**Uncrewed catamaran that gathers floating litter**

**Who needs it and why**
- Fishing harbours and marinas now clear bottles, film and weed from the quay with hand nets. They want a small remote-controlled boat that does it all shift, among moored craft.

**Work**
- Clear a strip at least 0.9 m wide; take flat pieces up to 400 mm across.
- Hold 50 kg and at least 70 litres of drained litter, emptied at the quay by hoist.
- Work 6 hours at 0.8 m/s on one charge.

**Size and mass**
- At most 3.3 m long and 1.9 m wide, for the harbour trailer.
- At most 1.0 m above the water, to pass under gangways; able to float in 0.5 m of water.
- At most 300 kg empty. Stands on flat ground without a cradle.

**Knocks and safety**
- Meets quays at up to 1 m/s on any corner.
- Stays afloat with any one compartment holed.
- No 12 mm finger probe reaches a propeller.
- A stop control within reach from either side halts all drives but leaves the radio on.

**Environment and service**
- Salt water, sun and rain. 24 V system, electrics to IP65.
- Batteries and electrics can be changed without unsealing a deck.

**Must carry**
- Two satellite antennas with 5/8-11 UNC female threads, at least 250 mm apart.
- On some runs, the customer's self-contained survey camera: 0.65 kg, 190 mm high, base 120 × 100 mm.

**Volume and cost**
- 12 boats a year.
- Build cost of 30,000 euros, with tooling written off over three years.

**Maker**
- A small workboat builder with metalworking, plastics, laminating and electrical shops, and the usual outside moulders, foundries, machinists and printing bureaux.

**Design reasoning**

**What the harbour asks of the boat**

I take 320 kg as the loaded mass: 270 kg estimated empty, plus 50 kg of litter. The load cases are:
- A quay met at 1 m/s: ½ × 320 × 1² = 160 J into one corner.
- One hull hanging from the other: 85 kg at 0.86 m and 150 kg of machinery and litter at 0.33 m give about 1,200 N m at the root of the cross frame.
- A jammed belt at full motor current.
- A 300 N snag at the tip of a collecting wing, and a 300 N hand pull on an arch.

**Design decisions**

1. **Lift the litter out of the water.** A net between the hulls is simpler. Full and choked, 0.5 m wide and 0.3 m deep, it drags ½ × 1025 × 0.8² × 0.15 × 1.2 = 59 N. The boat's own drag at that speed is estimated at about 70 N, so the net would nearly double it. A mesh conveyor drops the litter into a bin between the sterns instead.

2. **Slope of 28 degrees.** The belt rises 581 mm between shafts and runs 1,093 mm aft. At 20 degrees it would run 1,597 mm, and the boat would grow from 2.98 to about 3.5 m, over the limit. Two mesh wings, flared 38 degrees, open the mouth to 1,027 mm. Solid cheeks 505 mm apart lead to the belt, and the chain hoods leave 448 mm clear.

3. **Belt drive that stalls at a set load.** Twelve-tooth sprockets on 31.75 mm pitch chain have a pitch radius of 61.3 mm. At 30 rpm the belt moves at 0.19 m/s.
   - Need: with 25 kg of litter on the slope, 25 × 9.81 × sin 28° = 115 N, plus about 130 N of friction, gives 15 N m.
   - Given: the worm gearmotor is rated at 25 N m. A 20 A limit caps it at 50 N m, or 815 N in the chains.
   - Cleats: 3 mm stainless, 78 mm high. That 815 N, spread along the tip, gives about 160 MPa between the slots, against a yield near 220. A snag on under three-quarters of the width passes that: the current limit must be lowered or the cleat stiffened.
   - Shaft: 25 mm, 16 MPa in torsion before the keyways, in sealed size 205 flange bearings.
   - The worm holds the loaded belt, so there is no brake.
   - The foot shaft runs in water-lubricated acetal blocks with 34 mm of travel. That exceeds the 31.75 mm needed when two worn pitches are taken out.

4. **A bin that slides before it lifts.** It measures 538 × 550 mm and holds about 79 litres to its 270 mm sill. Its floor lies 60 mm under the empty waterline, so litter floats aft and spreads. The conveyor overhangs it, so it cannot rise where it works. Drawn 215 mm aft to the rear beam, its front lip clears the side plates by 13 mm and it goes straight up. Its runners end 50 mm behind it and pass the rear arch by 24 mm; at 90 mm they would catch it.

5. **Formed skins.** Laminating suits the shapes, but two hulls, four deck pieces and two covers make 96 skins a year, each with hours of lay-up. An injection mould of 300,000 euros would put over 8,000 on each of 36 boats. The cost aim therefore decides for vacuum-formed ASA: hulls from 10 mm sheet with a mean wall of 4.2 mm, decks 4 mm. Every upright face needs draft, hence the 3 degree lean of the sides. The thin skin gets bulkheads, webs and 6 mm doublers where beams and conveyor are bolted on. The closed red arches are rotation-moulded HDPE, also from cheap tools.

6. **Two square beams.** Each is 50 × 50 × 2 mm 316 tube with a section modulus of about 5.7 cm³. Half of 1,200 N m gives 106 MPa. But the weight lies close to the fore beam, which alone would see 211 MPa, about its yield. Its share must be worked out and its wall thickened to suit. Angle rails welded across them carry the bin and the conveyor's head.

7. **Steer by thrust.** A rudder would gather weed. Two thrusters 1,060 mm apart each give an estimated 120 N at the bollard for 1.6 N m at 2,400 rpm, or 402 W. The motors run flooded, so there is no shaft seal to wear. Guard slots are 10.5 mm in front and 8.5 mm behind, since she also backs through litter. Skegs carry her ashore with the nozzles 12 mm off the ground.

8. **Wheels at the corners.** Fixed fenders would scrape along a quay; twin-tyred wheels roll. Each bracket rocks on a 20 mm rubber buffer. The blow is estimated at 5.4 to 7 kN. Behind each bow bracket lie a doubler, a breasthook and a poured solid stem. The rear arch and its aerial stand 84 mm inside the stern tyres; level with them, they would strike a high wall first. A full bin leans the aerial 30 mm aft, and buffers and tyres squeezed quite flat would let the wheels in by 34 and 16 mm, which leaves 4 mm.

9. **Floating when holed.** Three bulkheads divide each hull, and rigid foam fills the bay between bow and middle bulkheads up to the deck's rim. Each battery bay has an automatic pump, fed even with the isolator off.

10. **Service through one hatch in each hull.** The 180 × 480 mm opening passes a 165 × 330 mm battery and the 170 mm wide electrics box. The box is wired and sealed on the bench and has eight keyed sockets. Two 25.6 V, 80 Ah packs hold 4.1 kWh, a mean of 683 W over six hours. Two stop buttons lie in series with the contactor coil; the computer and radio are fed ahead of the contactor.

**Cables between the hulls**
- Five cables cross inside the fore beam. A cord draws them through, the two battery links with their lugs on, and a split rubber gland then closes each 40 mm bore.
- Mast leads run down the rear arch and its starboard leg. The front cameras unplug at the deck, so that arch lifts off.

**Making, at 12 a year**
- Hulls, decks, covers, skegs, side floats: vacuum-formed ASA.
- Bulkheads, webs, hull doublers, hatch lids: laser-cut ASA.
- Conveyor sides, bin, wings, brackets: 316 sheet and tube, laser-cut, folded or sawn, then welded and pickled.
- Propellers, nozzles, arch legs, wheels, electrics box: printed PA12. They are hollow or curved, and too few for mould tools.
- Bought: belt, sprockets, bearings, gearmotor, motor stators and rotors, batteries, controllers, computer, cameras, tyres.

**Assembly**
1. Bond the inner structure into both hulls and pour the stem blocks.
2. Weld the cross frame and bolt the hulls to it.
3. Hang the thrusters, fit the battery trays and pour the foam.
4. Bond on the decks, then the bands and side floats.
5. Build the conveyor with its wings on the bench and lower it in.
6. Fit wheels and arches.
7. Lower in the batteries, draw the cables across, then fit and plug in the electrics.
8. Close lids and covers, hang the bin, and tape on the survey camera when wanted.

**Check against the brief**
- Strip width: met, 1,027 mm. Piece width: met, 448 mm clear.
- Bin: about 79 litres, met. 50 kg: designed for, but the handles' strength on the hoist must still be worked out; trim to be tested, estimated at 2.3 degrees by the stern.
- Six hours at 0.8 m/s: to be tested. The estimate is 6.9 hours at 0.9 m/s.
- Length 2.98 m and width 1.70 m over the wheels: met.
- Height: 0.85 m above the empty waterline with the survey camera on, met.
- Water depth: about 0.35 m loaded, by estimate; to be tested.
- Mass: the budget was 235 kg and the pieces add up to about 270. Under 300, to be weighed.
- Standing ashore: not shown. She has two skegs with 620 mm soles; her centre of gravity over them must be worked out.
- Quay at 1 m/s: not fully met. At 7 kN the bracket's web takes a permanent set. Before release, the bracket's web must be thickened until it springs back from the blow, worked out again for the stiffer bracket. This change is not in the model yet: it still has the thinner web. A high wall met square astern touches the stern tyres first; the 4 mm then left to the aerial omits the web's bending, and must be worked out with the thicker web.
- One bay holed: to be tested. The worst case is estimated at 4.6 degrees of heel, with the sea 50 mm below the deck.
- Finger probe: met, 10.5 mm at the widest slot.
- Stop from either side: met. Each button sits about 0.5 m in from the tyres' outer edge, and either one breaks the coil's circuit.
- 24 V: met. IP65: to be tested. Salt, sun and rain: also to be tested; the bare aluminium antenna bar must first be insulated from its steel bolts.
- Service without unsealing a deck: met.
- Antennas: met, 290 mm apart on 5/8-11 bolts. Survey camera: taped on the front arch's camera housing, whose lid takes its base; the tape's grip when wet is to be tested.
- Cost: not costed; it must be priced, tooling included, against 30,000 euros. Formed skins, rotation-moulded arches, printed small parts and stock chain serve it.

Two more points stay open. The hull wall may thin to about 2.3 mm in places, so the first hull is to be cut up and gauged, and thicker sheet used if the strength there falls short. With a full bin, the aft beam's underside dips into the water: it must be raised, or its drag counted in the running time.

design.py (build123d, millimetres) builds the pieces and their assembly, and ends with product, the parts list, where each made piece names the folder of its shop programs. Its other words: bodies: what moves as one, the first standing still; joins: how the copies of a body hold; joints: a tree, each at 0 in the pose drawn; stops: copies that meet at the end of a range; couples: gears, screws, belts and cables; order: each copy with the way it comes from, and how far; show: about six seconds of the product at work; carries: the load of its use; yearly: how many are made in a year; spec: the ratings, loads, sizes and flows of such a product; drives: what moves each axis; tools: tool points with their payload; balances: it walks, flies, swims or balances; unit: two parts of one bought reducer or screw; harnesses: wires and cables with their ends, holds and runs, cut to length. Part 1 of 5:

FILE: design.py
"""Uncrewed catamaran that gathers floating litter. x to port, y aft from the bow wheels, z up from the skegs."""

import math
from functools import cache

from build123d import *


EDGE = 14  # least edge radius; the faired lines lie this far inside the skin
DRAFT = 3
LEAN = math.tan(math.radians(DRAFT))
DECK_WALL, SKEG_WALL, COVER_WALL, ARCH_WALL = 4, 4, 3, 5.5
HULL_WALL, HULL_SHEET = 4.2, 10  # the mean wall: out of its hollow tool the hull is stoutest toward the sheer, where deck and beams load it
BOND = 0.1  # glue line on a face that seats
LAP_GAP, SEAM_GAP = 2.5, 3  # filled with adhesive, they take up the scatter of the formed skins
BOW_Y, SEAM_Y, STERN_Y = -12, 2276, 2696  # the aft deck starts at the seam
OUTER_X, INNER_X = 721, 334
HULL_X = (OUTER_X + INNER_X) / 2
RIM_Z, SHEER_Z, DECK_Z, WELL_Z, PYLON_Z = 455, 480, 560, 535, 850  # the deck rests on the bulkheads, and its rim laps over the hull's sheer
FLAT, PYLON_TOP = DECK_Z - EDGE, PYLON_Z - EDGE
SKIRT_Z, PYLON_LEAN = 478, 19  # foot of the pylon's inner wall, and how far it leans outboard

# Deck lines from outboard to inboard, as (y, x, z)
GUNWALE = [(BOW_Y, 686, 517), (150, OUTER_X, WELL_Z - EDGE), (2330, OUTER_X, WELL_Z - EDGE, 20), (2470, OUTER_X, FLAT, 20), (STERN_Y, OUTER_X, FLAT)]
FOOT = [(BOW_Y, 673, 524), (90, 636, 551), (220, 570, 590), (500, 570, 586, 10), (640, 618, 572), (790, 614, FLAT, 40), (1100, 609, FLAT, 60), (STERN_Y, 609, FLAT)]
BULGE = [(BOW_Y, 661, 532), (90, 598, 570), (220, 545, 602), (520, 548, 599), (700, 584, 600), (850, 610, 634), (1000, 604, 682), (1200, 598, 730),
         (1650, 603, 690), (1950, 609, 642), (2180, 570, 592), (2275, 536, 560)]
RIDGE = [(BOW_Y, 650, 540), (70, 578, 582), (170, 522, 612), (300, 499, 623), (500, 516, 619), (680, 543, 626), (880, 564, 680), (1010, 554, 742),
         (1100, 524, 790), (1200, 498, 802), (1400, 496, 794), (1650, 502, 760), (1950, 502, 698), (2180, 504, 626), (2275, 506, 572)]
SKIRT = [(BOW_Y, 646), (70, 572), (170, 514), (300, 460), (500, 404), (730, 357), (850, INNER_X), (STERN_Y, INNER_X)]  # (y, x)
# The intake scoop, as (y, per cent of the way from skirt to ridge, z), and the pylon's edges, as (y, x from the skirt, z)
SCOOP_OUT = [(BOW_Y, 70, 522), (170, 70, 560), (300, 70, 555), (500, 72, 540), (800, 78, 518), (950, 82, 530), (1060, 82, 650), (1140, 80, 790), (1220, 80, 801), (1500, 80, 780)]
SCOOP_IN = [(BOW_Y, 45, 509), (170, 45, 528), (300, 44, 522), (500, 44, 508), (800, 42, 499), (950, 42, 518), (1060, 44, 650), (1140, 48, 792), (1220, 50, 803), (1500, 50, 780)]
PYLON_OUT = [(BOW_Y, 2, 498), (170, 2, 508), (300, 10, 504), (500, 28, 495), (850, 38, 489), (1000, 52, 489), (1500, 52, 489)]
PYLON_IN = [(BOW_Y, 1, 488), (170, 1, 492), (300, 5, 490), (500, 13, 486), (760, PYLON_LEAN, 484), (1500, PYLON_LEAN, 484)]
CAMBER, SHEER = 0.46, 0.06  # the foredeck rises inboard and aft by these slopes
# Steps across the deck, as (y of the foot, y of the lip)
WELL_FORE, WELL_AFT, PYLON_FORE, PYLON_AFT = (335, 260), (415, 490), (815, 910), (1490, 1395)
WALK_FORE, WALK_AFT = (690, 620), (2040, 2110)
DECK_STATIONS = [BOW_Y, 30, 110, 190, 260, 268, 283, 302, 335, 415, 448, 467, 482, 490, 560, 620, 645, 668, 690, 720, 755, 785, 815, 843, 862, 886, 902, 907.5, 910,
                 932, 955, 980, 1005, 1028, 1050, 1075, 1100, 1140, 1185, 1300, 1395, 1397.5, 1403, 1411, 1419, 1427, 1435, 1443, 1452, 1462, 1490, 2040, 2085, 2110, 2300, 2350, 2450, 2490, STERN_Y]
DECK_ROUNDS, HULL_ROUNDS = (4, 16, 6, 70, 90, 10, 50, 50, 4, 3, 4), (12, 20, 8, 8, 20)  # how far each corner of a section is rounded

# Hull lines, as (y, z). Fine bows and full sterns float her level at z = 300, and 2 degrees by the stern with a full bin
HULL_EDGE = EDGE - DECK_WALL
KNUCKLE_Z, KEEL_Z, RUN_Z = 450, 110, 247  # the run is the raised bottom over the thruster
RAKE = 4  # of stem and transom
RAKED = math.tan(math.radians(RAKE))
STEM_Y, STEM_TOP, STEM_H = 116, 394, 130
STEM_END = STEM_Y + STEM_H * RAKED
KEEL = [(BOW_Y, 384), (STEM_Y, STEM_TOP, 30), (STEM_END, STEM_TOP - STEM_H, 20), (1090, KEEL_Z), (2160, KEEL_Z), (2420, RUN_Z, 70), (STERN_Y, RUN_Z)]
BILGE = [(BOW_Y, 42), (80, 20), (150, 20), (560, 75), (2160, 75), (2420, 28, 70), (STERN_Y, 28)]  # the chine's height over the keel
BILGE_IN = [(BOW_Y, 6), (80, 4), (150, 4), (560, 70), (STERN_Y, 70)]  # and how far the keel's edge lies inside it
FLARE = [(BOW_Y, 4), (100, 24), (150, 24), (850, 0, 50), (STERN_Y, 0)]  # the inner chine tucks in toward the bow
HULL_STATIONS = [BOW_Y + LAP_GAP, 30, 60, 86, 102, 111, 116, 118, 123.8, 126, 132, 145, 230, 340, 450, 560, 670, 790, 900, 980, 1200, 2050, 2260, 2355, 2490, 2600, STERN_Y - LAP_GAP]
SKEG_Y, SKEG_ROOT, SKEG_SOLE, SKEG_FLANGE = 1625, (800, 110), (620, 60), 20  # ashore she stands on the skegs, with nozzles and cleats clear
SKEG_H = KEEL_Z - HULL_EDGE - BOND

# Teardrop cover over each hatch: its front edge runs slantwise over the fairing
COVER_EDGE, COVER_RIM, COVER_BASE, COVER_X = EDGE + 5, DECK_Z + 4, 530, 628
COVER_IN_X, COVER_LEAN = 394, 0.125
COVER_OUT = [(750, COVER_X, COVER_BASE), (1950, COVER_X, COVER_BASE), (2180, 582, COVER_BASE), (2275, 544, COVER_BASE)]
COVER_TOP = [(750, 480, 640), (1200, 436, 806), (1420, 428, 802), (1650, 420, 738), (1950, 413, 682), (2180, 442, 615), (2275, 476, 566)]
COVER_IN = [(750, COVER_IN_X, COVER_BASE), (1950, COVER_IN_X, COVER_BASE), (2180, 426, COVER_BASE), (2275, 466, COVER_BASE)]
SWAGE, SWAGE_W = [(750, 572, 5), (980, 640, 5, 60), (1900, 596, 5), (2180, 548, 1), (2275, 537, 0.5)], 14  # step along the flank, (y, z, depth)
COVER_STATIONS = [790, 870, 940, 1000, 1050, 1100, 1150, 1300, 1420, 1540, 1760, 1840, 2060, 2130, 2220, 2275]
COVER_SEAM = Pos(640, 835, 0) * Rot(0, 0, -70)

# Arches, as (x from the middle, y, z)
FRONT_ARCH_X, FRONT_ARCH_AFT, SOFFIT_Z = 386, 1385, 895
ARCH_SEAT = PYLON_Z + EDGE
FRONT_CHIN = [(0, 815, SOFFIT_Z + EDGE), (215, 815, SOFFIT_Z + EDGE, 70), (335, 878, ARCH_SEAT, 12), (FRONT_ARCH_X, 960, ARCH_SEAT)]
FRONT_BROW = [(0, 933), (205, 933, 80), (340, 880), (FRONT_ARCH_X, 868)]  # (x, z)
FRONT_CROWN = [(0, 980, 980), (110, 980, 980), (240, 990, 950), (340, 1020, 902), (FRONT_ARCH_X, 1060, 874)]
FRONT_NAPE = [(0, FRONT_ARCH_AFT, 975), (190, FRONT_ARCH_AFT, 975), (330, FRONT_ARCH_AFT, 896), (FRONT_ARCH_X, FRONT_ARCH_AFT, 869)]
FRONT_RIBS = [(0, 0), (134, 0, 8), (152, 9, 4), (170, 0, 8), (FRONT_ARCH_X, 0)]  # beside the camera housing, (x, height)
FRONT_CREASES = [(0, 0), (300, 0, 24), (346, 6, 3), (357, 0, 6), (369, 4, 3), (FRONT_ARCH_X, 0)]  # across each end
FRONT_ARCH_STATIONS = [55, 126, 141, 148, 156, 163, 178, 215, 276, 324, 343, 349, 352, 363, 366, 372, FRONT_ARCH_X]
REAR_ARCH_X, LEG_TOP, REAR_TOP, MAST_Y = 552, 822, 980, 2745  # arch and aerial stay inside the stern tyres, squeezed flat and with a full bin
REAR_CHIN = [(0, 2695, 950), (225, 2695, 950, 60), (338, 2677, 918), (368, 2623, 903, 6), (450, 2565, LEG_TOP + EDGE, 45), (REAR_ARCH_X, 2535, LEG_TOP + EDGE)]
REAR_NAPE = [(0, 2795, REAR_TOP - EDGE), (225, 2795, REAR_TOP - EDGE, 60), (368, 2755, 924), (468, 2675, 858), (REAR_ARCH_X, 2640, 846)]
REAR_ARCH_STATIONS = [165, 205, 245, 285, 315, 338, 353, 365, 372, 395, 415, 435, 455, 475, 495, 525, REAR_ARCH_X]

# ---- Holes and fits
CLEAR, PILOT = {4: 4.5, 5: 5.5, 6: 6.6, 8: 9, 10: 11}, {4.2: 3.3, 4.8: 3.7}
RIVET_HOLE, RIVET_HEAD, RIVET_CLEAR = 9, 1.5, 13.5  # M6 rivet nut
GLAND_HOLE, GLAND_H, GLAND_THREAD, PANEL_HOLE = 16.2, 23, 15, 22.3  # M16 gland; IEC 60947-5-1 operator
NUT_SIZES = {16: (22, 5), 20: (26, 6), 40: (46, 7)}  # flats and height of gland lock nuts
LEAD_IN, RUNNING, TAPPED, DRILLED, GASKET_T, WASHER_T = 0.8, 0.06, 16, 22, 2.2, 1.6

# ---- Deck fittings
POST_D, POST_WALL, POST_H, POST_CAP, POST_CAP_T = 42.4, 2, 147, 50, 3
POST_PIN_D, POST_PIN_HOLE, POST_PIN_L, POST_PIN_Z, POST_BUTTON, POST_BUTTON_T = 16, 16.1, 106, 94, 28, 6
POST_BASE, POST_BOLTS = (86, 56, 6), 64
POSTS = [(653, 394, WELL_Z), (662, 2540, DECK_Z)]
HEEL_D, HEEL_WALL, HEEL_L, HEEL_HOLE = 30, 4, 185, 30.4  # the bow post goes on down to the breasthook
PORT_AT, PORT_HOLE, PORT_D, PORT_LID = (620, 176), 114, 146, 121  # round inspection cover in the foredeck
AFT_PORT_AT, PORT_BORE, PORT_PITCH, PORT_DEPTH = (430, 2400), 102, 3, 14  # and one in the aft deck, over the stern bay
BOW_PAD, BOW_PAD_AT, BOW_SCREW_AT, PYLON_SCREW_Z = (60, 90, 4), (170, 370), (57, 530), 818
CAPPING, CAPPING_AT = (285, 45, 2), (1232, 805)  # strip along the top of the pylon's inner wall, (y, z)
DISH_AT, DISH_HOLE, DISH_DEPTH, DISH_WALL, DISH_FLANGE = (1118, 725), 95, 12, 2.5, 116  # round recess under it
TRIM_T, COVER_TRIM, RIM_TRIM_H, RIM_TRIM_END = 2, (720, 12), 7, (688, 740)  # beads along the cover's front edge, and along the deck's rim from the nose to (x, y)
HATCH_AT, HATCH, HATCH_R, LID_LAP, LID_T = (505, 1770), (180, 480), 30, 24, 5
LID_SCREWS = [*((x, y) for x in (-102, 102) for y in range(-200, 201, 100)), (0, -252), (0, 252)]
GLAND_AT, STOP_GLAND_AT, KNOB_AT = (356, 2040), (356, 2080), (350, 1600)
FUSE_AT, SWITCH_AT, VENT_AT = (505, 2080), (505, 2155), (560, 2125)  # on deck under the covers
HINGE_YS, HINGE_X, HINGE_Z, HINGE_W, HINGE_PITCH, KNUCKLE_R, LEAF_T = (1230, 1780), 650, DECK_Z + 6, 40, 26, 5.8, 2
HINGE_BACKING, LEAF_SCREW = (HINGE_W, 15, 5), 13
BAND_T, BAND_TOP, BAND_BOND, BAND_LEAN = 12, 530, 0.2, 2.5  # the glue line opens toward the gunwale, where the formed deck strays most
BAND_FOOT = [(260, 440), (620, 412), (1270, 380), (1970, 365), (2235, 465), (2265, BAND_TOP)]  # lower edge, (y, z)
FLOAT, FLOAT_YS, FLOAT_Z = (360, 106, 62), (550, 2390), 350

# ---- Guide wheels
WHEEL_D, TYRE_D, TYRE_GAP, SPOKES, HUB_D, HUB_L = 175, 21, 43, 6, 32, 65.5
RIM_D, RIM_BORE, SPOKE_T = 144, 112, 6  # rim and spokes are as wide as the tyre, and take the blow of a quay
WHEEL_PIN, WHEEL_PLAY, BUSH_D = 16, 0.15, 18  # the pin's play allows for the bushes closing as they are pressed in
BRACKET_T, BRACKET_GAP, BRACKET_W, BRACKET_BOLTS, BRACKET_NECK, BRACKET_EYE = 4, 68.5, 95, 60, 26, 22
WHEEL_OUT, WHEEL_REACH = 98, 88  # from the middle of the bracket's web to the pin
BOW_BRACKET, STERN_BRACKET = (640, 329), (664, 376)  # (x, z)
# Each bracket rocks on a rubber buffer and slides on two sleeves, through which the bolts clamp a steel foot to the hull
WHEEL_FOOT, WHEEL_FOOT_T, WHEEL_FOOT_DROP, BUFFER_T, BUFFER_FITTED = (110, 80), 3, 4, 20, 19
SLEEVE_D, SLEEVE_WALL, SLEEVE_L, SLEEVE_HOLE, PENNY_WASHER = 16, 2.5, BUFFER_FITTED + BRACKET_T, 18, (30, 2.5, 10.5)

# ---- Cross frame, bulkheads and bin
BEAM_YS, BEAM_Z, BEAM, BEAM_WALL = (1560, 2620), 378, 50, 2
BEAM_FOOT, FOOT_DROP, BEAM_BOLTS, BOLT_DROP, BEAM_BORE = (110, 120, 6), 23, 80, 28, 40
BAR_W, BAR_T, BEAM_BACKING_L, POST_BACKING_W = 30, 10, 175, 60  # flat bar of backing plates and lugs
TRANSOM_DOUBLER, DECK_DOUBLER, DECK_DOUBLER_Y = (352, 150), (360, 140), 2563
DOUBLER_T, FORE_DOUBLER_H, SHELF_DOUBLER = 6, 260, (200, 160)  # bonded inside the hull where beams and shelf are bolted to it
DOUBLED = HULL_WALL + BOND + DOUBLER_T
RAIL_W, RAIL_H, RAIL_T, RAIL_X = 30, 50, 4, 305
RAIL_Y, RAIL_Z = (BEAM_YS[0] - BEAM / 2, BEAM_YS[1] + BEAM / 2), BEAM_Z + BEAM / 2
BULKHEAD_T, WEB_T, WEB_X, BATTEN_T, BATTEN_H = 6, 8, 412, 20, 20
LIMBER, BREATHER = ((345, 275), 50), ((527, 634), 40)  # notches in the aft web's bilge corner, and under the foredeck's ridge, 50 above the main deck
BEAM_FLANK = (BEAM_BOLTS + BAR_W) / 2 + BOND  # each beam's backing bars are bonded between a bulkhead or web and a web or the transom
BULKHEAD_YS, WEB_YS = (560, BEAM_YS[0] - BEAM_FLANK - BULKHEAD_T / 2, SEAM_Y), (BEAM_YS[0] + BEAM_FLANK + WEB_T / 2, BEAM_YS[1] - BEAM_FLANK - WEB_T / 2)
BULKHEAD_SOCKET, BULKHEAD_GLAND, BULKHEAD_DRAIN, SOCKET_HOLE, VALVE_D = (530, 400), (610, 480), (HULL_X, 178), 20.2, 16
BULKHEAD_VENTS = (640, 490), (450, 500)  # in the middle and the stern bulkhead
HOOK_Z, HOOK_Y, HOOK_HOLE, STEM_BLOCK_Y = 346, 145, (600, 290, 90), 180  # a breasthook over the bow wheel's backing bar, and a solid stem under it
RUNNER_Z, RUNNER_W, RUNNER_H, RUNNER_TAIL, RUNNER_PLAY, RUNNER_SCREWS = RAIL_Z + RAIL_T, 30, 20, 50, 2, range(-240, 241, 120)
BIN_Y, BIN_Z, BIN_H, BIN_SILL, BIN_LIP, BIN_T = (1830, 2380), 240, 360, 270, 22, 1.5  # its floor is awash, so the litter floats aft; the cleats clear its sill by 80
BIN_W, BIN_L = 2 * (RAIL_X - RAIL_T - RUNNER_PLAY - RUNNER_W), BIN_Y[1] - BIN_Y[0]
BIN_TRAVEL = BEAM_YS[1] - BEAM / 2 - BIN_Y[1]  # drawn back to the aft beam, it lifts straight out between conveyor and arch
BIN_STOP, DRAIN, DRAIN_PITCH, DRAIN_ROWS, SIDE_DRAIN_ZS = (20, 8, 25), (100, 7), (125, 16), (33, 14), (90, 285)
HANDLE_D, HANDLE_WALL, HANDLE_L, HANDLE_H, HANDLE_R = 10, 1.5, 200, 60, 25
SHELF_Y, SHELF_Z, SHELF_BOLT_Z = 1060, 400, 360

# ---- Conveyor, in its own frame: x across, u up the slope from the foot shaft, n square to the belt
INCLINE, HEAD_Y, HEAD_Z = 28, 1830, 778
PITCH, LINKS, TEETH, ROLLER, TOOTH_W, LINK_H, CHAIN_W, CHAIN_X = 31.75, 90, 12, 10.16, 8.7, 15, 20, 235  # ANSI C2050 chain
PITCH_R = PITCH / 2 / math.sin(math.pi / TEETH)
CENTRES = (LINKS - TEETH) / 2 * PITCH
ROD_D, MESH_WIRE, MESH_WIRES, MESH_PITCH, MESH_L, EYE_XS = 5, 1.8, 28, 16, 22, (-208, -64, 64, 208)
MESH_TOP = ROD_D / 2 + MESH_WIRE
CLEATS, CLEAT_W, CLEAT_H, CLEAT_T, FIRST_CLEAT = 9, 440, 78, 3, 9  # a snagged cleat stalls the drive at 815 N, and stays straight
CLEAT_HEEL, CLEAT_TOE, CLEAT_SCREWS = 16, 10, [Pos(x, 0) for x in (-168, -56, 56, 168)]
CLEAT_SLOTS, CLEAT_SLOT_PITCH, CLEAT_SLOT = 22, 19.5, (54, 11)
# A brush under the head strips film and weed off mesh and cleats; bent by each cleat, it springs back aft, over the bin
BRUSH_LATH, BRUSH_TRIM, BRUSH_BITE, TUFT_D, TUFT_PITCH, TUFTS = (CLEAT_W, 25, 20), 120, 2, 4, MESH_PITCH / 2, 54
BRUSH_BACK = MESH_TOP - BRUSH_BITE + BRUSH_TRIM + BRUSH_LATH[2]
STIRRUP_W, STIRRUP_T, STIRRUP_BOLTS, STIRRUP_BOLT_Z, BRUSH_WEAR = 44, 2, 22, 24, 10
SIDE_X, SIDE_T, SIDE_TOP, SIDE_LOW, SIDE_NOSE, SIDE_END, FLANGE_U = 255, 3, 165, -95, 70, 155, 332
HEAD_T = 3
SIDE_OUT, HEAD_X = SIDE_X + SIDE_T, RAIL_X + HEAD_T
SHAFT_D, JOURNAL_D, HEAD_SHAFT, FOOT_SHAFT = 25, 24.75, (-296, 384), 277.5
KEY_W, KEY_H, KEY_L, KEY_DEPTH, FOOT_KEYS, HEAD_KEYS = 8, 7, 25, 4, (224, -224), (224, -224, 346)  # DIN 6885
BEARING_BOLTS, BEARING_FLANGE = 70, 14  # UCF205
TIE_US, TIE_D, SPACER_D = (190, 600, 1010), 16, 20
HOOD_W, HOOD_T, HOOD_R, HOOD_TAIL = 31, 1.5, 72, 40  # covers each chain and both its sprockets
CLEAN_OUT, CLEAN_OUT_US, CLEAN_OUT_N = (120, 56), (280, 500, 720, 880), -12  # windows into the room between the belt's runs
STRIP_U, STRIP_L, STRIP_W, STRIP_H, STRIP_SCREWS = 610, 1000, 30, 20, (-460, -160, 160, 460)
STRIP_NS = [side * PITCH_R - (LINK_H + STRIP_H) / 2 for side in (1, -1)]
SPACERS = [(CENTRES - 90, 0), (CENTRES - 20, 115), (CENTRES + 125, 22)]
BLOCK, BLOCK_BOLTS, BLOCK_DEPTH, BLOCK_FLUSH, JACK_U = (60, 90, 35), 60, 20, 10, 58
TAKE_UP, LET_BACK = 10, 24  # the foot shaft's travel down and up the slope: a worn belt can be shortened by two pitches
ROD_HOLE, ROD_HOLE_U = 10, 980  # in line with the return run, it passes the belt's closing rod with its head, and no finger
LUG_L, LUG_HOLE = 40, 22
STAND_Y, STAND_Z, STOP_AT, STOP_TRAVEL = 1725, RAIL_Z + 23, (CENTRES + 105, 62), 5
GEAR_BOLTS, GEAR_L, GEAR_W, WORM_N, WORM_RATIO, MOTOR_D, MOTOR_L = 53, 100, 76, 40, 60, 74, 170
CHEEK_Y, CHEEK_Z, CHEEK_T, CHEEK_LIP, CHEEK_NOTCH = (380, 950), (170, 490), 2.5, 32, (648, 240)
FLARE_ANGLE, WING_L, WING_TUBE, WING_WALL = 38, 420, 30, 1.5
ARM_L, ARM_T, WING_BOLT_X, WING_BOLT_YS = 170, 4, 272, (470, 560)
WING_H = CHEEK_Z[1] - CHEEK_Z[0]
WING_MESH, WING_HOLE, WING_CELLS, WING_MESH_T, MESH_LAP = 12.5, 10.5, (28, 20), 1.2, 8

# ---- Sensors on the arches
NOSE_Y, NOSE_W, NOSE_FLOOR, NOSE_TOP, NOSE_RISE, NOSE_AFT, NOSE_RAKE = 702, 250, 862, 939, 11, 950, 25  # camera housing
NOSE_WALL, NOSE_LID_T, NOSE_BOLTS = 5, 3, [(-100, 920), (100, 920)]
NOSE_LID_SCREWS, WINDOW = [(x, y) for x in (-114, 114) for y in (22, 80)], (210, 46, 2)
DOME_Y, DOME_D, DOME_H, DOME_BOLTS, CAMERA_AT, CAMERA_BOLTS = 828, 100, 58, 70, (-75, 752), 30
SURVEY_Y, SURVEY_W, SURVEY_R, SURVEY_H, TAPE_W, TAPE_T = 118, 92, 52, 190, 72, 0.4
SURVEY_PLATE, SURVEY_PLATE_Z, SURVEY_KNOB_AT = (120, 100, 10), 28, (-48, 78)
NOSE_PLATE, NOSE_PLATE_AT, DOME_R, LENS_D = (80, 18, 2), (850, 883), 26, 13
SOFFIT_HOLE, NAPE_HOLE, PEG_X, PYLON_PINS = (-90, 1010), (-325, 882), 369, (1140, 1345)
CAMERA_SOCKETS = [(356, 1525), (356, 1556)]  # on the starboard deck: unplugged there, the front arch lifts off
LATCH_Y, LATCH_BOLTS, CATCH_BOLTS, CATCH_LIP, CATCH_T = 985, 40, 150, 22, 3
BAR, ANTENNA_X, ANTENNA_D, ANTENNA_H = (340, 40, 20), 145, 115, 58
ANTENNA_STUD, ANTENNA_PITCH, ANTENNA_BOLT_L, ANTENNA_HOLE, ANTENNA_POCKET, ANTENNA_SOCKET = 5 / 8 * IN, IN / 11, 1.5 * IN, 16.5, 30, (23, 0, 12)  # 5/8-11 UNC
MAST_BOLTS, MAST_H, MAST_FLANGE, MAST_HOLE, LAMP_H, LAMP_SOCKET, AERIAL_D, AERIAL_H = 90, 82, 6, 24, 24, (-36, 26), 130, 26
AERIAL_STUD, MAST_SLOT, MAST_SLOT_Z = (12, 34), (26, 14), 22
LEG_FOOT, LEG_HEAD = (574, 2590, 66, 170), (522, 2587, 62, 112)  # middle, width and length of the leg's ends
LEG_FLANGE, LEG_BOLTS = 8, [(526, 2530), (526, 2620), (574, 2490)]
LEG_PEG, LEG_PEG_AT, LEG_SCREW_ZS, LEG_BOSS = (6, 50), (540, 2550, 803), (790, 808), (5, 12)
LEG_WALL, LEG_HOLE, LEG_TOP_BOLTS, LEG_TOP_HOLE = 4, 30, [(508, 2561), (508, 2625)], (530, 2593)

# ---- Thrusters: z aft along the shaft from the front of the base, y up
THRUSTER_AT = (530, 2560, 107)
PROP_PITCH, BLADES, BLADE_Z, PROP_SCREWS = 90, 3, 48, 36  # 120 N at the bollard for 1.6 N m, through both guards
BLADE = [(29, 36, 8), (52, 54, 5), (67, 44, 3), (74, 24, 2)]  # radius, chord, thickness
NOZZLE_BORE, NOZZLE_D, NOZZLE_Z, ARM_R = 156, 190, (14, 100), 87.5
POD_D, CONE_L, CONE_BOSS, CONE_SCREWS, LEAD_R = 72, 60, 12, 54, 20
PROP_SHAFT, TUBE_D, TUBE_END, STATOR_D, STATOR_Z, BELL_D, BELL_END = 10, 22, 62, 50, (24, 52), 60, 72
PROP_SHAFT_STEPS = [(PROP_SHAFT - RUNNING, -12, BELL_END + 11), (PROP_SHAFT + 0.05, TUBE_END + 1.2, BELL_END)]  # pressed into the rotor, with a collar behind it
FRONT_COLLAR_Z = -11.5  # it is set to leave 0.6 of end play, since the nylon tube grows in water
STRUT, STRUT_Z, STRUT_TOP = (36, 66), 48, RUN_Z - HULL_EDGE - THRUSTER_AT[2]
STRUT_BOLTS, STRUT_CABLE = [(x, STRUT_Z + z) for x in (-35, 35) for z in (-22, 22)], -40
STRUT_FLANGE, STRUT_BACKING, GUARD_PITCH, GUARD_T, BUSH_PRESS = (92, 8), (170, 110, 6), 13, 2.5, 0.08
GUARD_CHORD, GUARD_RIB_CHORD, GUARD_RIBS = 10, 9, 8  # rings and ribs are elliptical in section, so that the water passes easily both ways
TAIL_RINGS, TAIL_PITCH, TAIL_CAP = 4, 11, 18  # no slot in the aft guard is wider than 8.5

# ---- Electrics
BATTERY, BATTERY_AT, POLES, STUD_SEAT = (165, 330, 220), (HATCH_AT[0], 1727), 60, 5  # it lifts out through the hatch
POLE_ROWS, BATTERY_HANDLE = {"link": -140, "main": 105, "pump": 140}, (112, 25, 28)
BOOT_D, BOOT_H, BOOT_WALL, BOOT_SNOUT, BOOT_GRIP = 23, 22, 2, (24, 18), 15.9
FUSE_HOLDER, NECK_D, NECK_HOLE, FUSE_CLAMPS = (80, 50, 36), 40, 41, {"pack": (-9, -5), "out": (0, 10), "pump": (11, -7)}
TRAY_T, TRAY_H, TRAY_SCREWS, MAT_T, STRAP_PITCH, BEARER = 2, 60, (110, 280), 4, 150, (140, 30, 25)
TRAY_LIP_W, TRAY_LIP_H = 140, 20  # a lip at each end holds the pack when the boat meets a quay
FLOOR_Z = KEEL_Z - HULL_EDGE + HULL_WALL + BOND
PUMP_AT, PUMP_H, OUTLET_AT, FITTING_L = (505, 1970), 104, (2140, 515), 44
PANEL, PANEL_Z, PANEL_SCREWS = (170, 384, 4), 404, (68, 368)  # one over each battery; unplugged, it lifts out through the hatch with all that is on it
LEDGE, THWART = (140, 50, 20), (20, 30)
BOX, BOX_WALL, BOX_RIM = (170, 350, 125), 4, 14
BOX_SCREWS = [(side * (BOX[0] - BOX_RIM) / 2, y) for side in (-1, 1) for y in (-168, -72, 72, 168)]
PANEL_UNITS = {"Contactor": [(40, 30, 90)], "Fuse box": [(0, 122, 0)], "Thruster controller": [(-31, 0, 0), (-31, -42, 0)], "Conveyor controller": [(-31, 42, 0)]}  # x, y, turn
UNIT_SIZES = {"Contactor": (50, 44, 45), "Fuse box": (120, 85, 45), "Thruster controller": (64, 36, 25), "Conveyor controller": (64, 36, 25), "Computer": (130, 100, 45)}
UNIT_STUDS = {"Contactor": [(15, 12), (15, -12)], "Fuse box": [(28, -27), (52, -27), (45, 1), (45, 28)]}  # the fuse box's: to and from the contactor, minus, plus
EAR, EAR_T, MOUNT_H, STUD_L, RING_T, LINK_W = 7, 3, 6, 12, 1.2, 18
ISOLATOR_H, SOCKET_L, SOCKET_H = 48, 30, 16
BOARD, BOARD_AT, BOARD_HOLES, STANDOFF = (120, 90, 1.6), (0, -115), (110, 80), 10
BOARD_PLUGS = {"J1": ((-54, 24), ["+24V", "GND"]), "J2": ((50, 24), ["LOOP", "STOP"]), "J3": ((22, 38), ["STOP", "COIL"]), "J4": ((38, 38), ["PROBE", "LEAK"]),
               "J5": ((-30, 38), ["PWM1", "GND"]), "J6": ((-42, 38), ["PWM2", "GND"]), "J7": ((-18, 38), ["PWM3", "DIR", "LOAD", "GND"]),
               "J8": ((38, -24), ["+24V", "GND", "TX", "RX"])}  # place, and nets from pin 1
MAIN_WIRE, LINK_WIRE, THRUSTER_CABLE, MOTOR_CABLE, DATA_CABLE, STOP_CABLE = 8.8, 7.3, 10, 8.5, 5.7, 4.6
MAST_CABLES, INSERT_RING = {"antenna 1": 2.6, "antenna 2": 2.6, "aerial": 2.6, "lamp": 3}, 2.9  # each has its own hole in the mast glands' inserts
# Every cable plugs into the box's aft wall, in the open end of the hatch: thread and barrel of each kind of socket, and (kind, x, z) of each
SOCKET_SIZES = {"Signal socket": (16, 14), "Drive socket": (20, 23), "Main socket": (NECK_D, 40)}
BOX_SOCKETS = {"starboard stop": ("Signal socket", 56, 33), "data": ("Signal socket", 56, 66), "alarm": ("Signal socket", -56, 33), "port stop": ("Signal socket", -56, 66),
               "port": ("Drive socket", -56, 103), "starboard": ("Drive socket", 56, 103), "motor": ("Drive socket", 0, 103), "main": ("Main socket", 0, 42)}
# A split gland shuts each end of the fore beam once the cables are drawn through: one screw swells a slit rubber between two slotted plates
SEAL_T, SEAL_FITTED, SEAL_RING, SEAL_SLIT, SEAL_PLATE_T, SEAL_FLANGE = 10, 9, 12, 0.6, 4, 48
BEAM_WAYS = {"plus": LINK_WIRE, "minus": LINK_WIRE, "data": DATA_CABLE, "stop": STOP_CABLE, "starboard": THRUSTER_CABLE}

# ---------------------------------------------------------------- faired skins


def blended(corners, legs):
    """The straights and rounded corners of a polygon, each as three control points. legs: how far each corner is rounded before and behind."""
    spans, start = [], corners[0]
    for a, b, c, (before, behind) in zip(corners, corners[1:], corners[2:], legs):
        enter, leave = b + (a - b).normalized() * before, b + (c - b).normalized() * behind
        spans += [(start, (start + enter) / 2, enter), (enter, b, leave)]
        start = leave
    return spans + [(start, (start + corners[-1]) / 2, corners[-1])]


def rounded(corners, rounds):
    sides = [0.48 * (b - a).length for a, b in zip(corners, corners[1:])]
    return blended(corners, [(p * math.tanh(r / p), q * math.tanh(r / q)) for r, p, q in zip(rounds, sides, sides[1:])])


def on_span(span, t):
    return span[0] * (1 - t) ** 2 + span[1] * (2 * t * (1 - t)) + span[2] * t**2


@cache
def batten(line, width):
    corners = [Vector(row[:width]) for row in line]
    legs = [min(*row[width:], 110, (a - b).length / 2, (c - b).length / 2) for row, a, b, c in zip(line[1:], corners, corners[1:], corners[2:])]
    return blended(corners, zip(legs, legs))


def fair(line, station):
    """The other sizes of a faired line at a station. A further number in a row tightens the curve there."""
    spans = batten(tuple(line), len(line[0]))
    span = next((s for s in spans if station < s[2].X), spans[-1])
    a, b, c = (p.X for p in span)
    t = (station - a) / (b - a + math.sqrt((b - a) ** 2 + (a - 2 * b + c) * (station - a)))
    return tuple(on_span(span, t))[1:len(line[0])]


def rise(y, step):
    """0 at the foot of a step, 1 at its lip."""
    t = min(max((y - step[0]) / (step[1] - step[0]), 0), 1)
    return 1 - (1 - t**5) ** 3


def ends(y, stations):
    """1 at the bow and -1 at the stern, fading to 0 at the next station."""
    return max(stations[1] - y, 0) / (stations[1] - stations[0]) - max(y - stations[-2], 0) / (stations[-1] - stations[-2])


def mix(a, b, share):
    return a + (b - a) * share


def skin(section, stations, rounds, edge, closed=False):
    """A solid lofted from station to station, edge outside the polygons that section() gives, with rounded corners and ends."""
    thirds = (0, 1 / 3, 2 / 3, 1)

    def outline(station):
        corners = [Vector(p) for p in section(station)]
        if closed:
            corners = [middle := (corners[0] + corners[-1]) / 2, *corners, middle]
        return rounded(corners, rounds)

    @cache
    def girth(station):
        """Points and normals round a station, at even steps of each corner's turn."""
        rows = []
        for span, onward in zip(outline(station), outline(station + 0.001)):
            enter, leave = span[1] - span[0], span[2] - span[1]
            a, b = ((onward[1] - span[1]).normalized().cross(leg.normalized()) for leg in (enter, leave))
            turn, bias = math.radians(a.get_angle(b) + 0.001), (b.length / a.length) ** (EDGE / (EDGE + enter.length + leave.length))
            steps = [math.sin(f * turn) / (math.sin(f * turn) + bias * math.sin(turn - f * turn)) for f in thirds]
            rows.append([(p := on_span(span, t), (on_span(onward, t) - p).normalized().cross(mix(enter, leave, t)).normalized()) for t in steps])
        return rows

    def frame(station, toward=Vector(), share=0):
        rows = [[p + mix(n, toward, share).normalized() * edge for p, n in span] for span in girth(station)]
        edges = [Edge.make_spline(row, parameters=thirds) for row in rows]
        return Wire(edges if closed else [*edges, Edge.make_line(rows[-1][-1], rows[0][0])])

    faces = []
    for a, b in zip(stations, stations[1:]):
        faces += Shell.make_loft([frame(mix(a, b, t)) for t in thirds]).faces()
    for station, way in ((stations[0], 1), (stations[-1], -1)):
        corners = [Vector(p) for p in section(station)]
        outward = (corners[2] - corners[0]).cross(corners[-1] - corners[0]).normalized() * way
        frames = [frame(station, outward, share) for share in thirds]
        faces += [*Shell.make_loft(frames).faces(), Face(frames[-1])]
    return Solid(Shell(faces)).fix()


def lining(section, rounds, beside, above):
    """A skin's section in straights and arcs, so far beside and above its lines."""
    edges = []
    for span in rounded([Vector(x, z) for x, _, z in section], rounds):
        enter, leave = span[1] - span[0], span[2] - span[1]
        steps = 2 * math.ceil((enter.get_angle(leave) - 1) / 15) or 1
        normals = [mix(enter, leave, k / steps).normalized().rotate(Axis.Z, -90) for k in range(steps + 1)]
        points = [on_span(span, k / steps) + Vector(n.X * beside, n.Y * above) for k, n in enumerate(normals)]
        edges += [Edge.make_three_point_arc(*points[k:k + 3]) for k in range(0, steps - 1, 2)] or [Edge.make_line(*points)]
    return Face(Wire([*edges, Edge.make_line(edges[-1] @ 1, edges[0] @ 0)]))


def foredeck_z(x, y):
    return WELL_Z - EDGE + CAMBER * (OUTER_X - x) - SHEER * (WELL_FORE[1] - y)


def deck_section(y):
    fore, fairing, pylon = rise(y, WELL_FORE), rise(y, PYLON_AFT), rise(y, PYLON_FORE)
    well = (1 - fore) * (1 - rise(y, WELL_AFT))  # the mooring post's well
    walk = (1 - rise(y, WALK_FORE)) * (1 - rise(y, WALK_AFT))  # the sunk side deck
    faired = min(y, PYLON_AFT[0])
    gx, gz = fair(GUNWALE, y)
    lines = (gx - LEAN * (gz - SHEER_Z), gz), fair(FOOT, y), fair(BULGE, faired), fair(RIDGE, faired)
    (gx, gz), (fx, fz), bulge, ridge = ((x, mix(z, foredeck_z(x, y), fore)) for x, z in lines)
    (skirt,), fz = fair(SKIRT, y), mix(fz, gz, well)
    kerb = mix(gz, fz, mix(0.4, 1, rise(y, (400, 850))))
    scoop = [(mix(skirt, ridge[0], share / 100), z) for share, z in (fair(SCOOP_OUT, faired), fair(SCOOP_IN, faired))]
    top = [(skirt + x, mix(z, PYLON_TOP, pylon)) for x, z in (fair(PYLON_OUT, faired), fair(PYLON_IN, faired))]
    inner = mix(FLAT, SKIRT_Z, fairing)
    corners = [(gx + LEAN * (gz - RIM_Z + 30), RIM_Z - 30), (gx, gz), (mix(gx, fx, 0.2), mix(gz, kerb, mix(0.5, 0.08, walk))), (mix(gx, fx, 0.4), kerb), (fx, fz),
               *((x, mix(FLAT, z, fairing)) for x, z in (bulge, ridge, *scoop, *top)), *((skirt + LEAN * (z - SHEER_Z), z) for z in (inner, RIM_Z - 30))]
    return [(x, y + LEAN * ends(y, DECK_STATIONS) * (z - SHEER_Z), z) for x, z in corners]


def hull_section(y):
    (keel,), (bilge,), (inset,), (flare,) = (fair(line, y) for line in (KEEL, BILGE, BILGE_IN, FLARE))
    outer, inner = fair(GUNWALE, y)[0] - LAP_GAP, fair(SKIRT, y)[0] + LAP_GAP
    chine = keel + bilge
    inboard = [(0, SHEER_Z + 30), (0, KNUCKLE_Z), (flare, chine), (flare + inset, keel)]
    outboard = [(inset, keel), (0, chine), (0, SHEER_Z + 30)]
    corners = [*((inner + x + LEAN * (SHEER_Z - z), z) for x, z in inboard), *((outer - x - LEAN * (SHEER_Z - z), z) for x, z in outboard)]
    return [(x, y + RAKED * ends(y, HULL_STATIONS) * (SHEER_Z - z), z) for x, z in corners]


def cover_section(y):
    rake = 0.2 * max(y - COVER_STATIONS[-4], 0) ** 2 / (COVER_STATIONS[-1] - COVER_STATIONS[-4]) ** 2
    (foot, _), (bx, bz), (step, depth) = (fair(line, y) for line in (COVER_OUT, BULGE, SWAGE))
    low, high = ((z - COVER_BASE) / (bz - COVER_BASE) for z in (step, step + SWAGE_W))
    flank = [(foot, COVER_BASE), (mix(foot, bx + depth, low), step), (mix(foot - depth, bx, high), step + SWAGE_W), (bx, bz)]
    return [(x, y - rake * (z - COVER_BASE), z) for x, z in (*flank, *(fair(line, y) for line in (RIDGE, COVER_TOP, COVER_IN)))]


def front_arch_section(x):
    chin, brow, crown, nape = (fair(line, abs(x)) for line in (FRONT_CHIN, FRONT_BROW, FRONT_CROWN, FRONT_NAPE))
    (rib,), (crease,) = fair(FRONT_RIBS, abs(x)), fair(FRONT_CREASES, abs(x))
    return [(x, y, z) for y, z in (chin, (chin[0], brow[0] + (rib + crease) / 2), (crown[0], crown[1] + rib + crease), (nape[0], nape[1] + crease), (nape[0], chin[1]))]


def rear_arch_section(x):
    (fore, low), (aft, high) = fair(REAR_CHIN, abs(x)), fair(REAR_NAPE, abs(x))
    return [(x, fore, low), (x, fore, high), (x, aft, high), (x, aft, low)]


def both_ways(stations):
    return [-s for s in reversed(stations)] + stations


@cache
def deck_body(wall=0):
    return skin(deck_section, DECK_STATIONS, DECK_ROUNDS, EDGE - wall)


def foredeck_body(wall=0):
    return skin(deck_section, [y for y in DECK_STATIONS if y < PYLON_FORE[0]], DECK_ROUNDS, EDGE - wall)


@cache
def hull_body(wall=0):
    return skin(hull_section, HULL_STATIONS, HULL_ROUNDS, HULL_EDGE - wall)


@cache
def cover_body(wall=0):
    return skin(cover_section, COVER_STATIONS, (2, 20, 90, 10, 50), COVER_EDGE - wall).moved(COVER_SEAM.inverse())


@cache
def front_arch_body(wall=0):
    return skin(front_arch_section, both_ways(FRONT_ARCH_STATIONS), (3, 3, 150, 3, 3), EDGE - wall, closed=True)


@cache
def rear_arch_body(wall=0):
    return skin(rear_arch_section, both_ways(REAR_ARCH_STATIONS), (3, 3, 3, 3), EDGE - wall, closed=True)


# ---------------------------------------------------------------- seats and holes, on the port side

UP, DOWN, PORT, STARBOARD, AFT, FORE = (0, 0, 1), (0, 0, -1), (1, 0, 0), (-1, 0, 0), (0, 1, 0), (0, -1, 0)
ON, UNDER = (Align.CENTER, Align.CENTER, Align.MIN), (Align.CENTER, Align.CENTER, Align.MAX)
OVER = Rot(180, 0, 0)


def seat(origin, z=UP, x=None, lift=0):
    return Plane(origin, x_dir=x or (AFT if z[0] else PORT), z_dir=z).offset(lift).location


def across(place):
    """The same seat on the other side of the boat."""
    plane = Plane(place)
    origin, x, z = ((-v.X, v.Y, v.Z) for v in (plane.origin, plane.x_dir, plane.z_dir))
    return seat(origin, z, x)


def upright(place):
    """The same seat, turned so that its y points up."""
    return place * Rot(0, 0, 180 * (Plane(place).y_dir.Z < 0))


def both(*places):
    return [*places, *map(across, places)]


def row(place, pitch, z=0):
    return [place * Pos(side * pitch / 2, 0, z) for side in (-1, 1)]


def square(place, pitch, z=0):
    return [p for side in (-1, 1) for p in row(place * Pos(0, side * pitch / 2, 0), pitch, z)]


def behind(places, depth):
    """The seats of nuts and backing plates, depth behind these."""
    return [place * Pos(0, 0, -depth) * OVER for place in places]


def on_skin(section, k, y, z, edge):
    """A seat on a skin, over the point at this height between corners k and k + 1 of its section."""
    (a, b), (c, d) = (map(Vector, section(station)[k:k + 2]) for station in (y, y + 1))
    here, onward = (mix(p, q, (z - p.Z) / (q.Z - p.Z)) for p, q in ((a, b), (c, d)))
    return seat(here, tuple((onward - here).cross(b - a)), tuple(onward - here), edge)


def hull_sides(y, z, lift=0):
    """Seats on the hull's inboard and outboard side."""
    return [on_skin(hull_section, k, y, z, HULL_EDGE + lift) for k in (1, 5)]


def tunnel_wall(y, z):
    return seat((INNER_X + LAP_GAP + LEAN * (SHEER_Z - z) - HULL_EDGE * math.hypot(1, LEAN), y, z), (-1, 0, -LEAN))


def outer_wall(y, z):
    return seat((OUTER_X - LAP_GAP - LEAN * (SHEER_Z - z) + HULL_EDGE * math.hypot(1, LEAN), y, z), (1, 0, -LEAN))


def on_deck(x, y):
    return Pos(x, y, DECK_Z)


def on_side(u, n, x=SIDE_OUT):
    """A seat on the conveyor's port side, facing outboard, with its x up the slope."""
    return CONVEYOR * seat((x, u, n), PORT)


CONVEYOR = Pos(0, HEAD_Y, HEAD_Z) * Rot(INCLINE, 0, 0) * Pos(0, -CENTRES, 0)
THRUSTER = seat(THRUSTER_AT, AFT, STARBOARD)
STEM = seat((BOW_BRACKET[0], STEM_Y + RAKED * (STEM_TOP - BOW_BRACKET[1]) - HULL_EDGE * math.hypot(1, RAKED), BOW_BRACKET[1]), (0, -1, -RAKED))
TRANSOM = seat((STERN_BRACKET[0], HULL_STATIONS[-1] - RAKED * (SHEER_Z - STERN_BRACKET[1]) + HULL_EDGE * math.hypot(1, RAKED), STERN_BRACKET[1]), (0, 1, -RAKED))
BEAM_SEATS = [tunnel_wall(y, BEAM_Z) for y in BEAM_YS]
BEAM_PADS = [tunnel_wall(y, BEAM_Z - BOLT_DROP) for y in BEAM_YS]
BEAM_BARS = [p * Rot(0, 0, 90) for pad in BEAM_PADS for p in row(pad, BEAM_BOLTS)]
SHELF_SEAT, OUTLET_SEAT = tunnel_wall(SHELF_Y, SHELF_BOLT_Z), on_skin(deck_section, 11, *OUTLET_AT, EDGE)
STRUT_SEATS = [THRUSTER * seat((x, STRUT_TOP, z), AFT) for x, z in STRUT_BOLTS]
STRUT_GLAND = THRUSTER * seat((0, STRUT_TOP, STRUT_CABLE), AFT)
PORT_SEAT = seat((*PORT_AT, foredeck_z(*PORT_AT)), (CAMBER, -SHEER, 1), (1, 0, -CAMBER), EDGE)
PYLON_HEAD, PYLON_FOOT = map(Vector, deck_section(LATCH_Y)[-3:-1])
LATCH_SEAT = seat(mix(PYLON_FOOT, PYLON_HEAD, 0.65), tuple((PYLON_HEAD - PYLON_FOOT).cross(Vector(AFT))), FORE, EDGE)
LID_SEATS = [on_deck(*HATCH_AT) * Pos(x, y) for x, y in LID_SCREWS]
TRIM_SEATS = [on_skin(deck_section, 7, *BOW_SCREW_AT, EDGE + BOND), *(on_skin(deck_section, 10, y, PYLON_SCREW_Z, EDGE + BOND + CAPPING[2]) for y in PYLON_PINS)]
CAPPING_SEAT, DISH_SEAT = on_skin(deck_section, 10, *CAPPING_AT, EDGE + BOND + CAPPING[2] / 2), on_skin(deck_section, 10, *DISH_AT, EDGE)
LEG_FRONT = [Vector(x, y - length / 2, z) for (x, y, _, length), z in ((LEG_FOOT, DECK_Z + LEG_FLANGE), (LEG_HEAD, LEG_TOP - RIVET_HEAD))]
LEG_TRIM = [seat(mix(*LEG_FRONT, (z - LEG_FRONT[0].Z) / (LEG_FRONT[1] - LEG_FRONT[0]).Z), tuple(Vector(PORT).cross(LEG_FRONT[1] - LEG_FRONT[0]))) for z in LEG_SCREW_ZS]
DECK_LEAVES = [seat((HINGE_X + LEAF_SCREW, y, DECK_Z), x=AFT) for y in HINGE_YS]
COVER_LEAVES = [seat((COVER_X - COVER_LEAN * 52, y, COVER_BASE + 52), (1, 0, COVER_LEAN), lift=COVER_EDGE) for y in HINGE_YS]

TAB_SEAT = seat((COVER_IN_X + COVER_LEAN * 56, KNOB_AT[1], COVER_BASE + 56), (-1, 0, COVER_LEAN), lift=COVER_EDGE)
HAUNCH = (FRONT_CHIN[1][2] - FRONT_CHIN[2][2]) / (FRONT_CHIN[2][0] - FRONT_CHIN[1][0])  # slope of the front arch's underside
CATCH_SEAT = seat((FRONT_CHIN[2][0] - 32, LATCH_Y + 40, ARCH_SEAT + 32 * HAUNCH), (-HAUNCH, 0, -1), lift=EDGE)
CATCH = Pos((CATCH_SEAT * Pos(0, 0, RIVET_HEAD)).position)
HOOK = CATCH * seat((CATCH_LIP, LATCH_Y - CATCH.position.Y, -CATCH_LIP * HAUNCH - 15), STARBOARD)
LATCH = LATCH_SEAT * Pos(0, 0, RIVET_HEAD) * Rot(0, 0, 90)
HINGES = [Pos(HINGE_X, y, HINGE_Z) for y in HINGE_YS]
LEAF_GAP = (COVER_LEAVES[0].inverse() * HINGES[0]).position.Z
KNOB_SEAT = on_deck(*KNOB_AT) * Pos(0, 0, RIVET_HEAD)
BEAM_END = BEAM_SEATS[0].position.X - BEAM_FOOT[2] * math.hypot(1, LEAN)
SHELF = Pos(SIDE_OUT + LUG_HOLE, SHELF_Y, SHELF_Z)
STAND = seat((RAIL_X - RAIL_T, STAND_Y, STAND_Z), STARBOARD)
STAND_BOLTS = row(STAND, BRACKET_BOLTS)
BIN = Pos(0, sum(BIN_Y) / 2, BIN_Z)
RUNNER = seat((BIN_W / 2, BIN.position.Y, RUNNER_Z + RUNNER_H / 2), STARBOARD)
BIN_PIN = Pos(RAIL_X - RAIL_W + 11, BIN_Y[1] + RUNNER_TAIL - 20, RUNNER_Z + RUNNER_H)
SPROCKET_SCREW, RING_SCREW = (seat((-SHAFT_D / 2, 0, z), STARBOARD) for z in (15, 31.5))  # tips of the set screws
COLLAR_SCREW = seat(((RUNNING - PROP_SHAFT) / 2, 0, 5), STARBOARD)
WORM_SEAT = seat((0, -WORM_N, GEAR_W / 2), PORT)
WING = Pos(SIDE_X, CHEEK_Y[0] - 3, sum(CHEEK_Z) / 2) * Rot(0, 0, FLARE_ANGLE) * seat((0, 0, 0), PORT, FORE)  # x along the wing, z outboard
NOSE_LID = Pos(0, NOSE_Y, NOSE_TOP) * Rot(NOSE_RISE, 0, 0)
WINDOW_SEAT = seat((0, NOSE_Y + 0.45 * NOSE_RAKE, mix(NOSE_TOP, NOSE_FLOOR, 0.45)), (0, NOSE_FLOOR - NOSE_TOP, -NOSE_RAKE))
DOME_SEAT, CAMERA_SEAT = seat((0, DOME_Y, NOSE_FLOOR), DOWN), Pos(*CAMERA_AT, NOSE_FLOOR + NOSE_WALL)
PANEL_SEAT, COMPUTER_SEAT = both(seat((*BATTERY_AT, PANEL_Z), x=STARBOARD))
LEDGE_SEAT = Pos(BATTERY_AT[0], BULKHEAD_YS[1] + (BULKHEAD_T + LEDGE[1]) / 2 + BOND, PANEL_Z - PANEL[2] - LEDGE[2])
THWART_SEAT = Pos(HULL_X, BATTERY_AT[1] + PANEL_SCREWS[1] / 2, PANEL_Z - PANEL[2] - THWART[1] / 2)
THWART_END = outer_wall(0, THWART_SEAT.position.Z).position.X - HULL_WALL - BOND - HULL_X
UNIT_SEATS = {name: [Pos(x, y) * Rot(0, 0, turn) for x, y, turn in spots] for name, spots in PANEL_UNITS.items()}
UNIT_SCREWS = [p for name, spots in UNIT_SEATS.items() for spot in spots for p in row(spot, UNIT_SIZES[name][0] + 2 * EAR)]
COMPUTER_SCREWS = row(Location(), UNIT_SIZES["Computer"][0] + 2 * EAR)
STUDS = {"Battery": (8, [p for y in POLE_ROWS.values() for p in row(Pos(0, y), POLES, BATTERY[2])]),
         **{name: (6, [Pos(*p, UNIT_SIZES[name][2]) for p in points]) for name, points in UNIT_STUDS.items()}}  # thread and places of the terminals
LINK_L = math.dist(*((UNIT_SEATS[name][0] * STUDS[name][1][0]).position for name in UNIT_STUDS))
BOX_SEATS = {way: seat((x, -BOX[1] / 2, z), FORE) for way, (_, x, z) in BOX_SOCKETS.items()}
BEAM_HOLES = dict(zip(BEAM_WAYS, PolarLocations(SEAL_RING, len(BEAM_WAYS), 54)))
MAST_HOLES = dict(zip(MAST_CABLES, PolarLocations(INSERT_RING, len(MAST_CABLES), 45)))
BOARD_POSTS = [Pos(BOARD_AT) * p for p in GridLocations(*BOARD_HOLES, 2, 2)]


def chain_joint(k):
    straight = (LINKS - TEETH) // 2
    if k >= LINKS // 2:
        return Vector(0, CENTRES, 0) - chain_joint(k - LINKS // 2)
    return Vector(0, PITCH * min(k, straight), 0) + Vector(0, 0, PITCH_R).rotate(Axis.X, -360 / TEETH * max(k - straight, 0))


CHAIN_JOINTS = [chain_joint(k) for k in range(LINKS + 1)]
LINK_SEATS = [seat((a + b) / 2, tuple(Vector(PORT).cross(b - a)), PORT) for a, b in zip(CHAIN_JOINTS, CHAIN_JOINTS[1:])]
CLEAT_LINKS = LINK_SEATS[FIRST_CLEAT::LINKS // CLEATS]
BRUSH_LINK = LINK_SEATS[LINKS // 2 - 1]  # the last pitch on the head sprockets
STIRRUP_SEATS = row(BRUSH_LINK * seat((SIDE_X, 0, STIRRUP_BOLT_Z), STARBOARD), STIRRUP_BOLTS)


def holes(d, *places):
    return [(place, d) for place in places]


HULL_HOLES = [*holes(CLEAR[10], *(p for s in (*BEAM_BARS, SHELF_SEAT) for p in row(s, BEAM_BOLTS)), *row(STEM, BRACKET_BOLTS), *row(TRANSOM, BRACKET_BOLTS)),
              *holes(BEAM_BORE, BEAM_SEATS[0]), *holes(CLEAR[6], *(p * OVER for p in STRUT_SEATS)), *holes(GLAND_HOLE, STRUT_GLAND * OVER)]
LEG_GLAND, PEG_SEATS, CAMERA_PORTS = on_deck(*LEG_FOOT[:2]), [Pos(PEG_X, y, PYLON_Z) for y in PYLON_PINS], [on_deck(*p) for p in CAMERA_SOCKETS]
DECK_NUTS = [*LID_SEATS, *PEG_SEATS, on_deck(*KNOB_AT), *row(LATCH_SEAT, LATCH_BOLTS)]
DECK_HOLES = [*holes(CLEAR[8], *row(Pos(POSTS[0]), POST_BOLTS)), *holes(RIVET_HOLE, *DECK_NUTS), *holes(PORT_HOLE, PORT_SEAT),
              *holes(CLEAR[4], *(p for s in DECK_LEAVES for p in row(s, HINGE_PITCH))), *holes(GLAND_HOLE, on_deck(*GLAND_AT), on_deck(*VENT_AT)),
              *holes(PANEL_HOLE, on_deck(*SWITCH_AT)), *holes(NECK_HOLE, on_deck(*FUSE_AT)), *holes(20.5, OUTLET_SEAT), *holes(DISH_HOLE, DISH_SEAT),
              *holes(PILOT[4.2], TRIM_SEATS[0], *(p * Pos(0, 0, -CAPPING[2]) for p in TRIM_SEATS[1:]))]
STOP_HOLES, CAMERA_HOLES = holes(GLAND_HOLE, on_deck(*STOP_GLAND_AT)), holes(GLAND_HOLE, *CAMERA_PORTS)  # in the port and the starboard deck only
LEG_SEATS = [on_deck(*p) for p in LEG_BOLTS]
AFT_DECK_HOLES = [*holes(CLEAR[8], *row(Pos(POSTS[1]), POST_BOLTS)), *holes(CLEAR[6], *LEG_SEATS), *holes(GLAND_HOLE, LEG_GLAND), *holes(PORT_HOLE, on_deck(*AFT_PORT_AT))]
DOUBLER_THREADS = [*holes(6, *(Pos(*p, BAR_T / 2) for p in LEG_BOLTS)), *holes(8, *row(Pos(POSTS[1][:2]), POST_BOLTS, BAR_T / 2))]
COVER_SCREWS = [p for s in (*COVER_LEAVES, TAB_SEAT) for p in row(s, HINGE_PITCH)]
COVER_HOLES = holes(CLEAR[4], *(COVER_SEAM.inverse() * p for p in COVER_SCREWS))
CATCH_NUTS = both(*row(CATCH_SEAT, CATCH_BOLTS))
NOSE_NUTS = [seat((x, y, SOFFIT_Z), DOWN) for x, y in NOSE_BOLTS]
FRONT_ARCH_HOLES = [*holes(RIVET_HOLE, *CATCH_NUTS, *NOSE_NUTS), *holes(30, seat((*SOFFIT_HOLE, SOFFIT_Z), DOWN)),
                    *holes(16, *behind(both(*PEG_SEATS), 0), seat((NAPE_HOLE[0], FRONT_ARCH_AFT + EDGE, NAPE_HOLE[1]), AFT))]
LEG_NUTS = both(*(seat((x, y, LEG_TOP), DOWN) for x, y in LEG_TOP_BOLTS))
MAST_SEAT = Pos(0, MAST_Y, REAR_TOP)
REAR_ARCH_HOLES = [*holes(RIVET_HOLE, *LEG_NUTS, *row(MAST_SEAT, MAST_BOLTS)), *holes(LEG_HOLE, *both(seat((*LEG_TOP_HOLE, LEG_TOP), DOWN))),  # each half drains into its leg
                   *holes(MAST_HOLE, MAST_SEAT), *holes(ANTENNA_POCKET, *row(MAST_SEAT, 2 * ANTENNA_X))]
RAIL_HOLES = [*holes(CLEAR[10], *STAND_BOLTS), *holes(8, BIN_PIN * Pos(0, 0, -RUNNER_H))]
RUNNER_HOLES = [*holes(PILOT[4.8], *(Pos(y, 0) for y in RUNNER_SCREWS)), *holes(CLEAR[10], RUNNER.inverse() * BIN_PIN)]
STRUT_THREADS = holes(6, *(Pos(x, z - STRUT_Z, STRUT_BACKING[2]) for x, z in STRUT_BOLTS))
WING_DRAIN = holes(5, Pos(0, 0, WING_TUBE / 2))
PANEL_THREADS = [*holes(4, *UNIT_SCREWS), *holes(3, *BOARD_POSTS)]
COMPUTER_THREADS = holes(4, *COMPUTER_SCREWS)
SEAL_THREAD, SEAL_BORE = (holes(4, Pos(0, 0, t / 2)) for t in (SEAL_PLATE_T, SEAL_T))
LEDGE_HOLES, THWART_HOLES = (holes(PILOT[4.2], *row(host.inverse() * PANEL_SEAT * Pos(0, way * PANEL_SCREWS[1] / 2), PANEL_SCREWS[0], -PANEL[2])) for host, way in ((LEDGE_SEAT, 1), (THWART_SEAT, -1)))


def drills(pattern, depth=7):
    return [Solid.make_cylinder(d / 2, 2 * depth, Plane(place).offset(-depth)) for place, d in pattern]


def slab(low, high):
    return Solid.make_box(*(b - a for a, b in zip(low, high)), Plane(low))


def mirrored(shape):
    with BuildPart() as other:
        add(shape.mirror(Plane.YZ), clean=False)
    return other.part


def bend_radius(t):
    return t if t < 3 else t + 1


def strip(points, t, radius=None):
    """The section of a bent sheet: points run along one face, and the metal lies to their left."""
    radius = radius or bend_radius(t)
    points = [Vector(p) for p in points]
    left = [Vector(UP).cross(b - a).normalized() for a, b in zip(points, points[1:])]
    other = [p + (a + b) * (t / (1 + a.dot(b))) for p, a, b in zip(points, [left[0], *left], [*left, left[-1]])]
    section = Face(Wire.make_polygon([*points, *reversed(other)]))
    for near, far, a, b in zip(points[1:], other[1:], left, left[1:]):
        for corner, r in zip((far, near) if a.cross(b).Z > 0 else (near, far), (radius, radius + t)):
            section = section.fillet_2d(r, [section.vertices().sort_by_distance(corner)[0]])
    return section


def turned(*profile):
    """A solid of revolution about z, from (radius, z) corners."""
    with BuildPart(mode=Mode.PRIVATE) as piece:
        with BuildSketch(Plane.XZ):
            Polygon(*profile, align=None)
        revolve(axis=Axis.Z)
    return piece.part


# ---------------------------------------------------------------- hulls, decks, covers and arches


def moulding(body, wall, pattern, *trim):
    with BuildPart() as shell:
        add(body() & slab(*trim) if trim else body(), clean=False)
        add(body(wall), clean=False, mode=Mode.SUBTRACT)
        add(drills(pattern), clean=False, mode=Mode.SUBTRACT)
    return shell.part


@cache
def make_port_hull():
    return moulding(hull_body, HULL_WALL, HULL_HOLES, (0, -100, 0), (800, 2800, SHEER_Z))


def make_starboard_hull():
    return mirrored(make_port_hull())
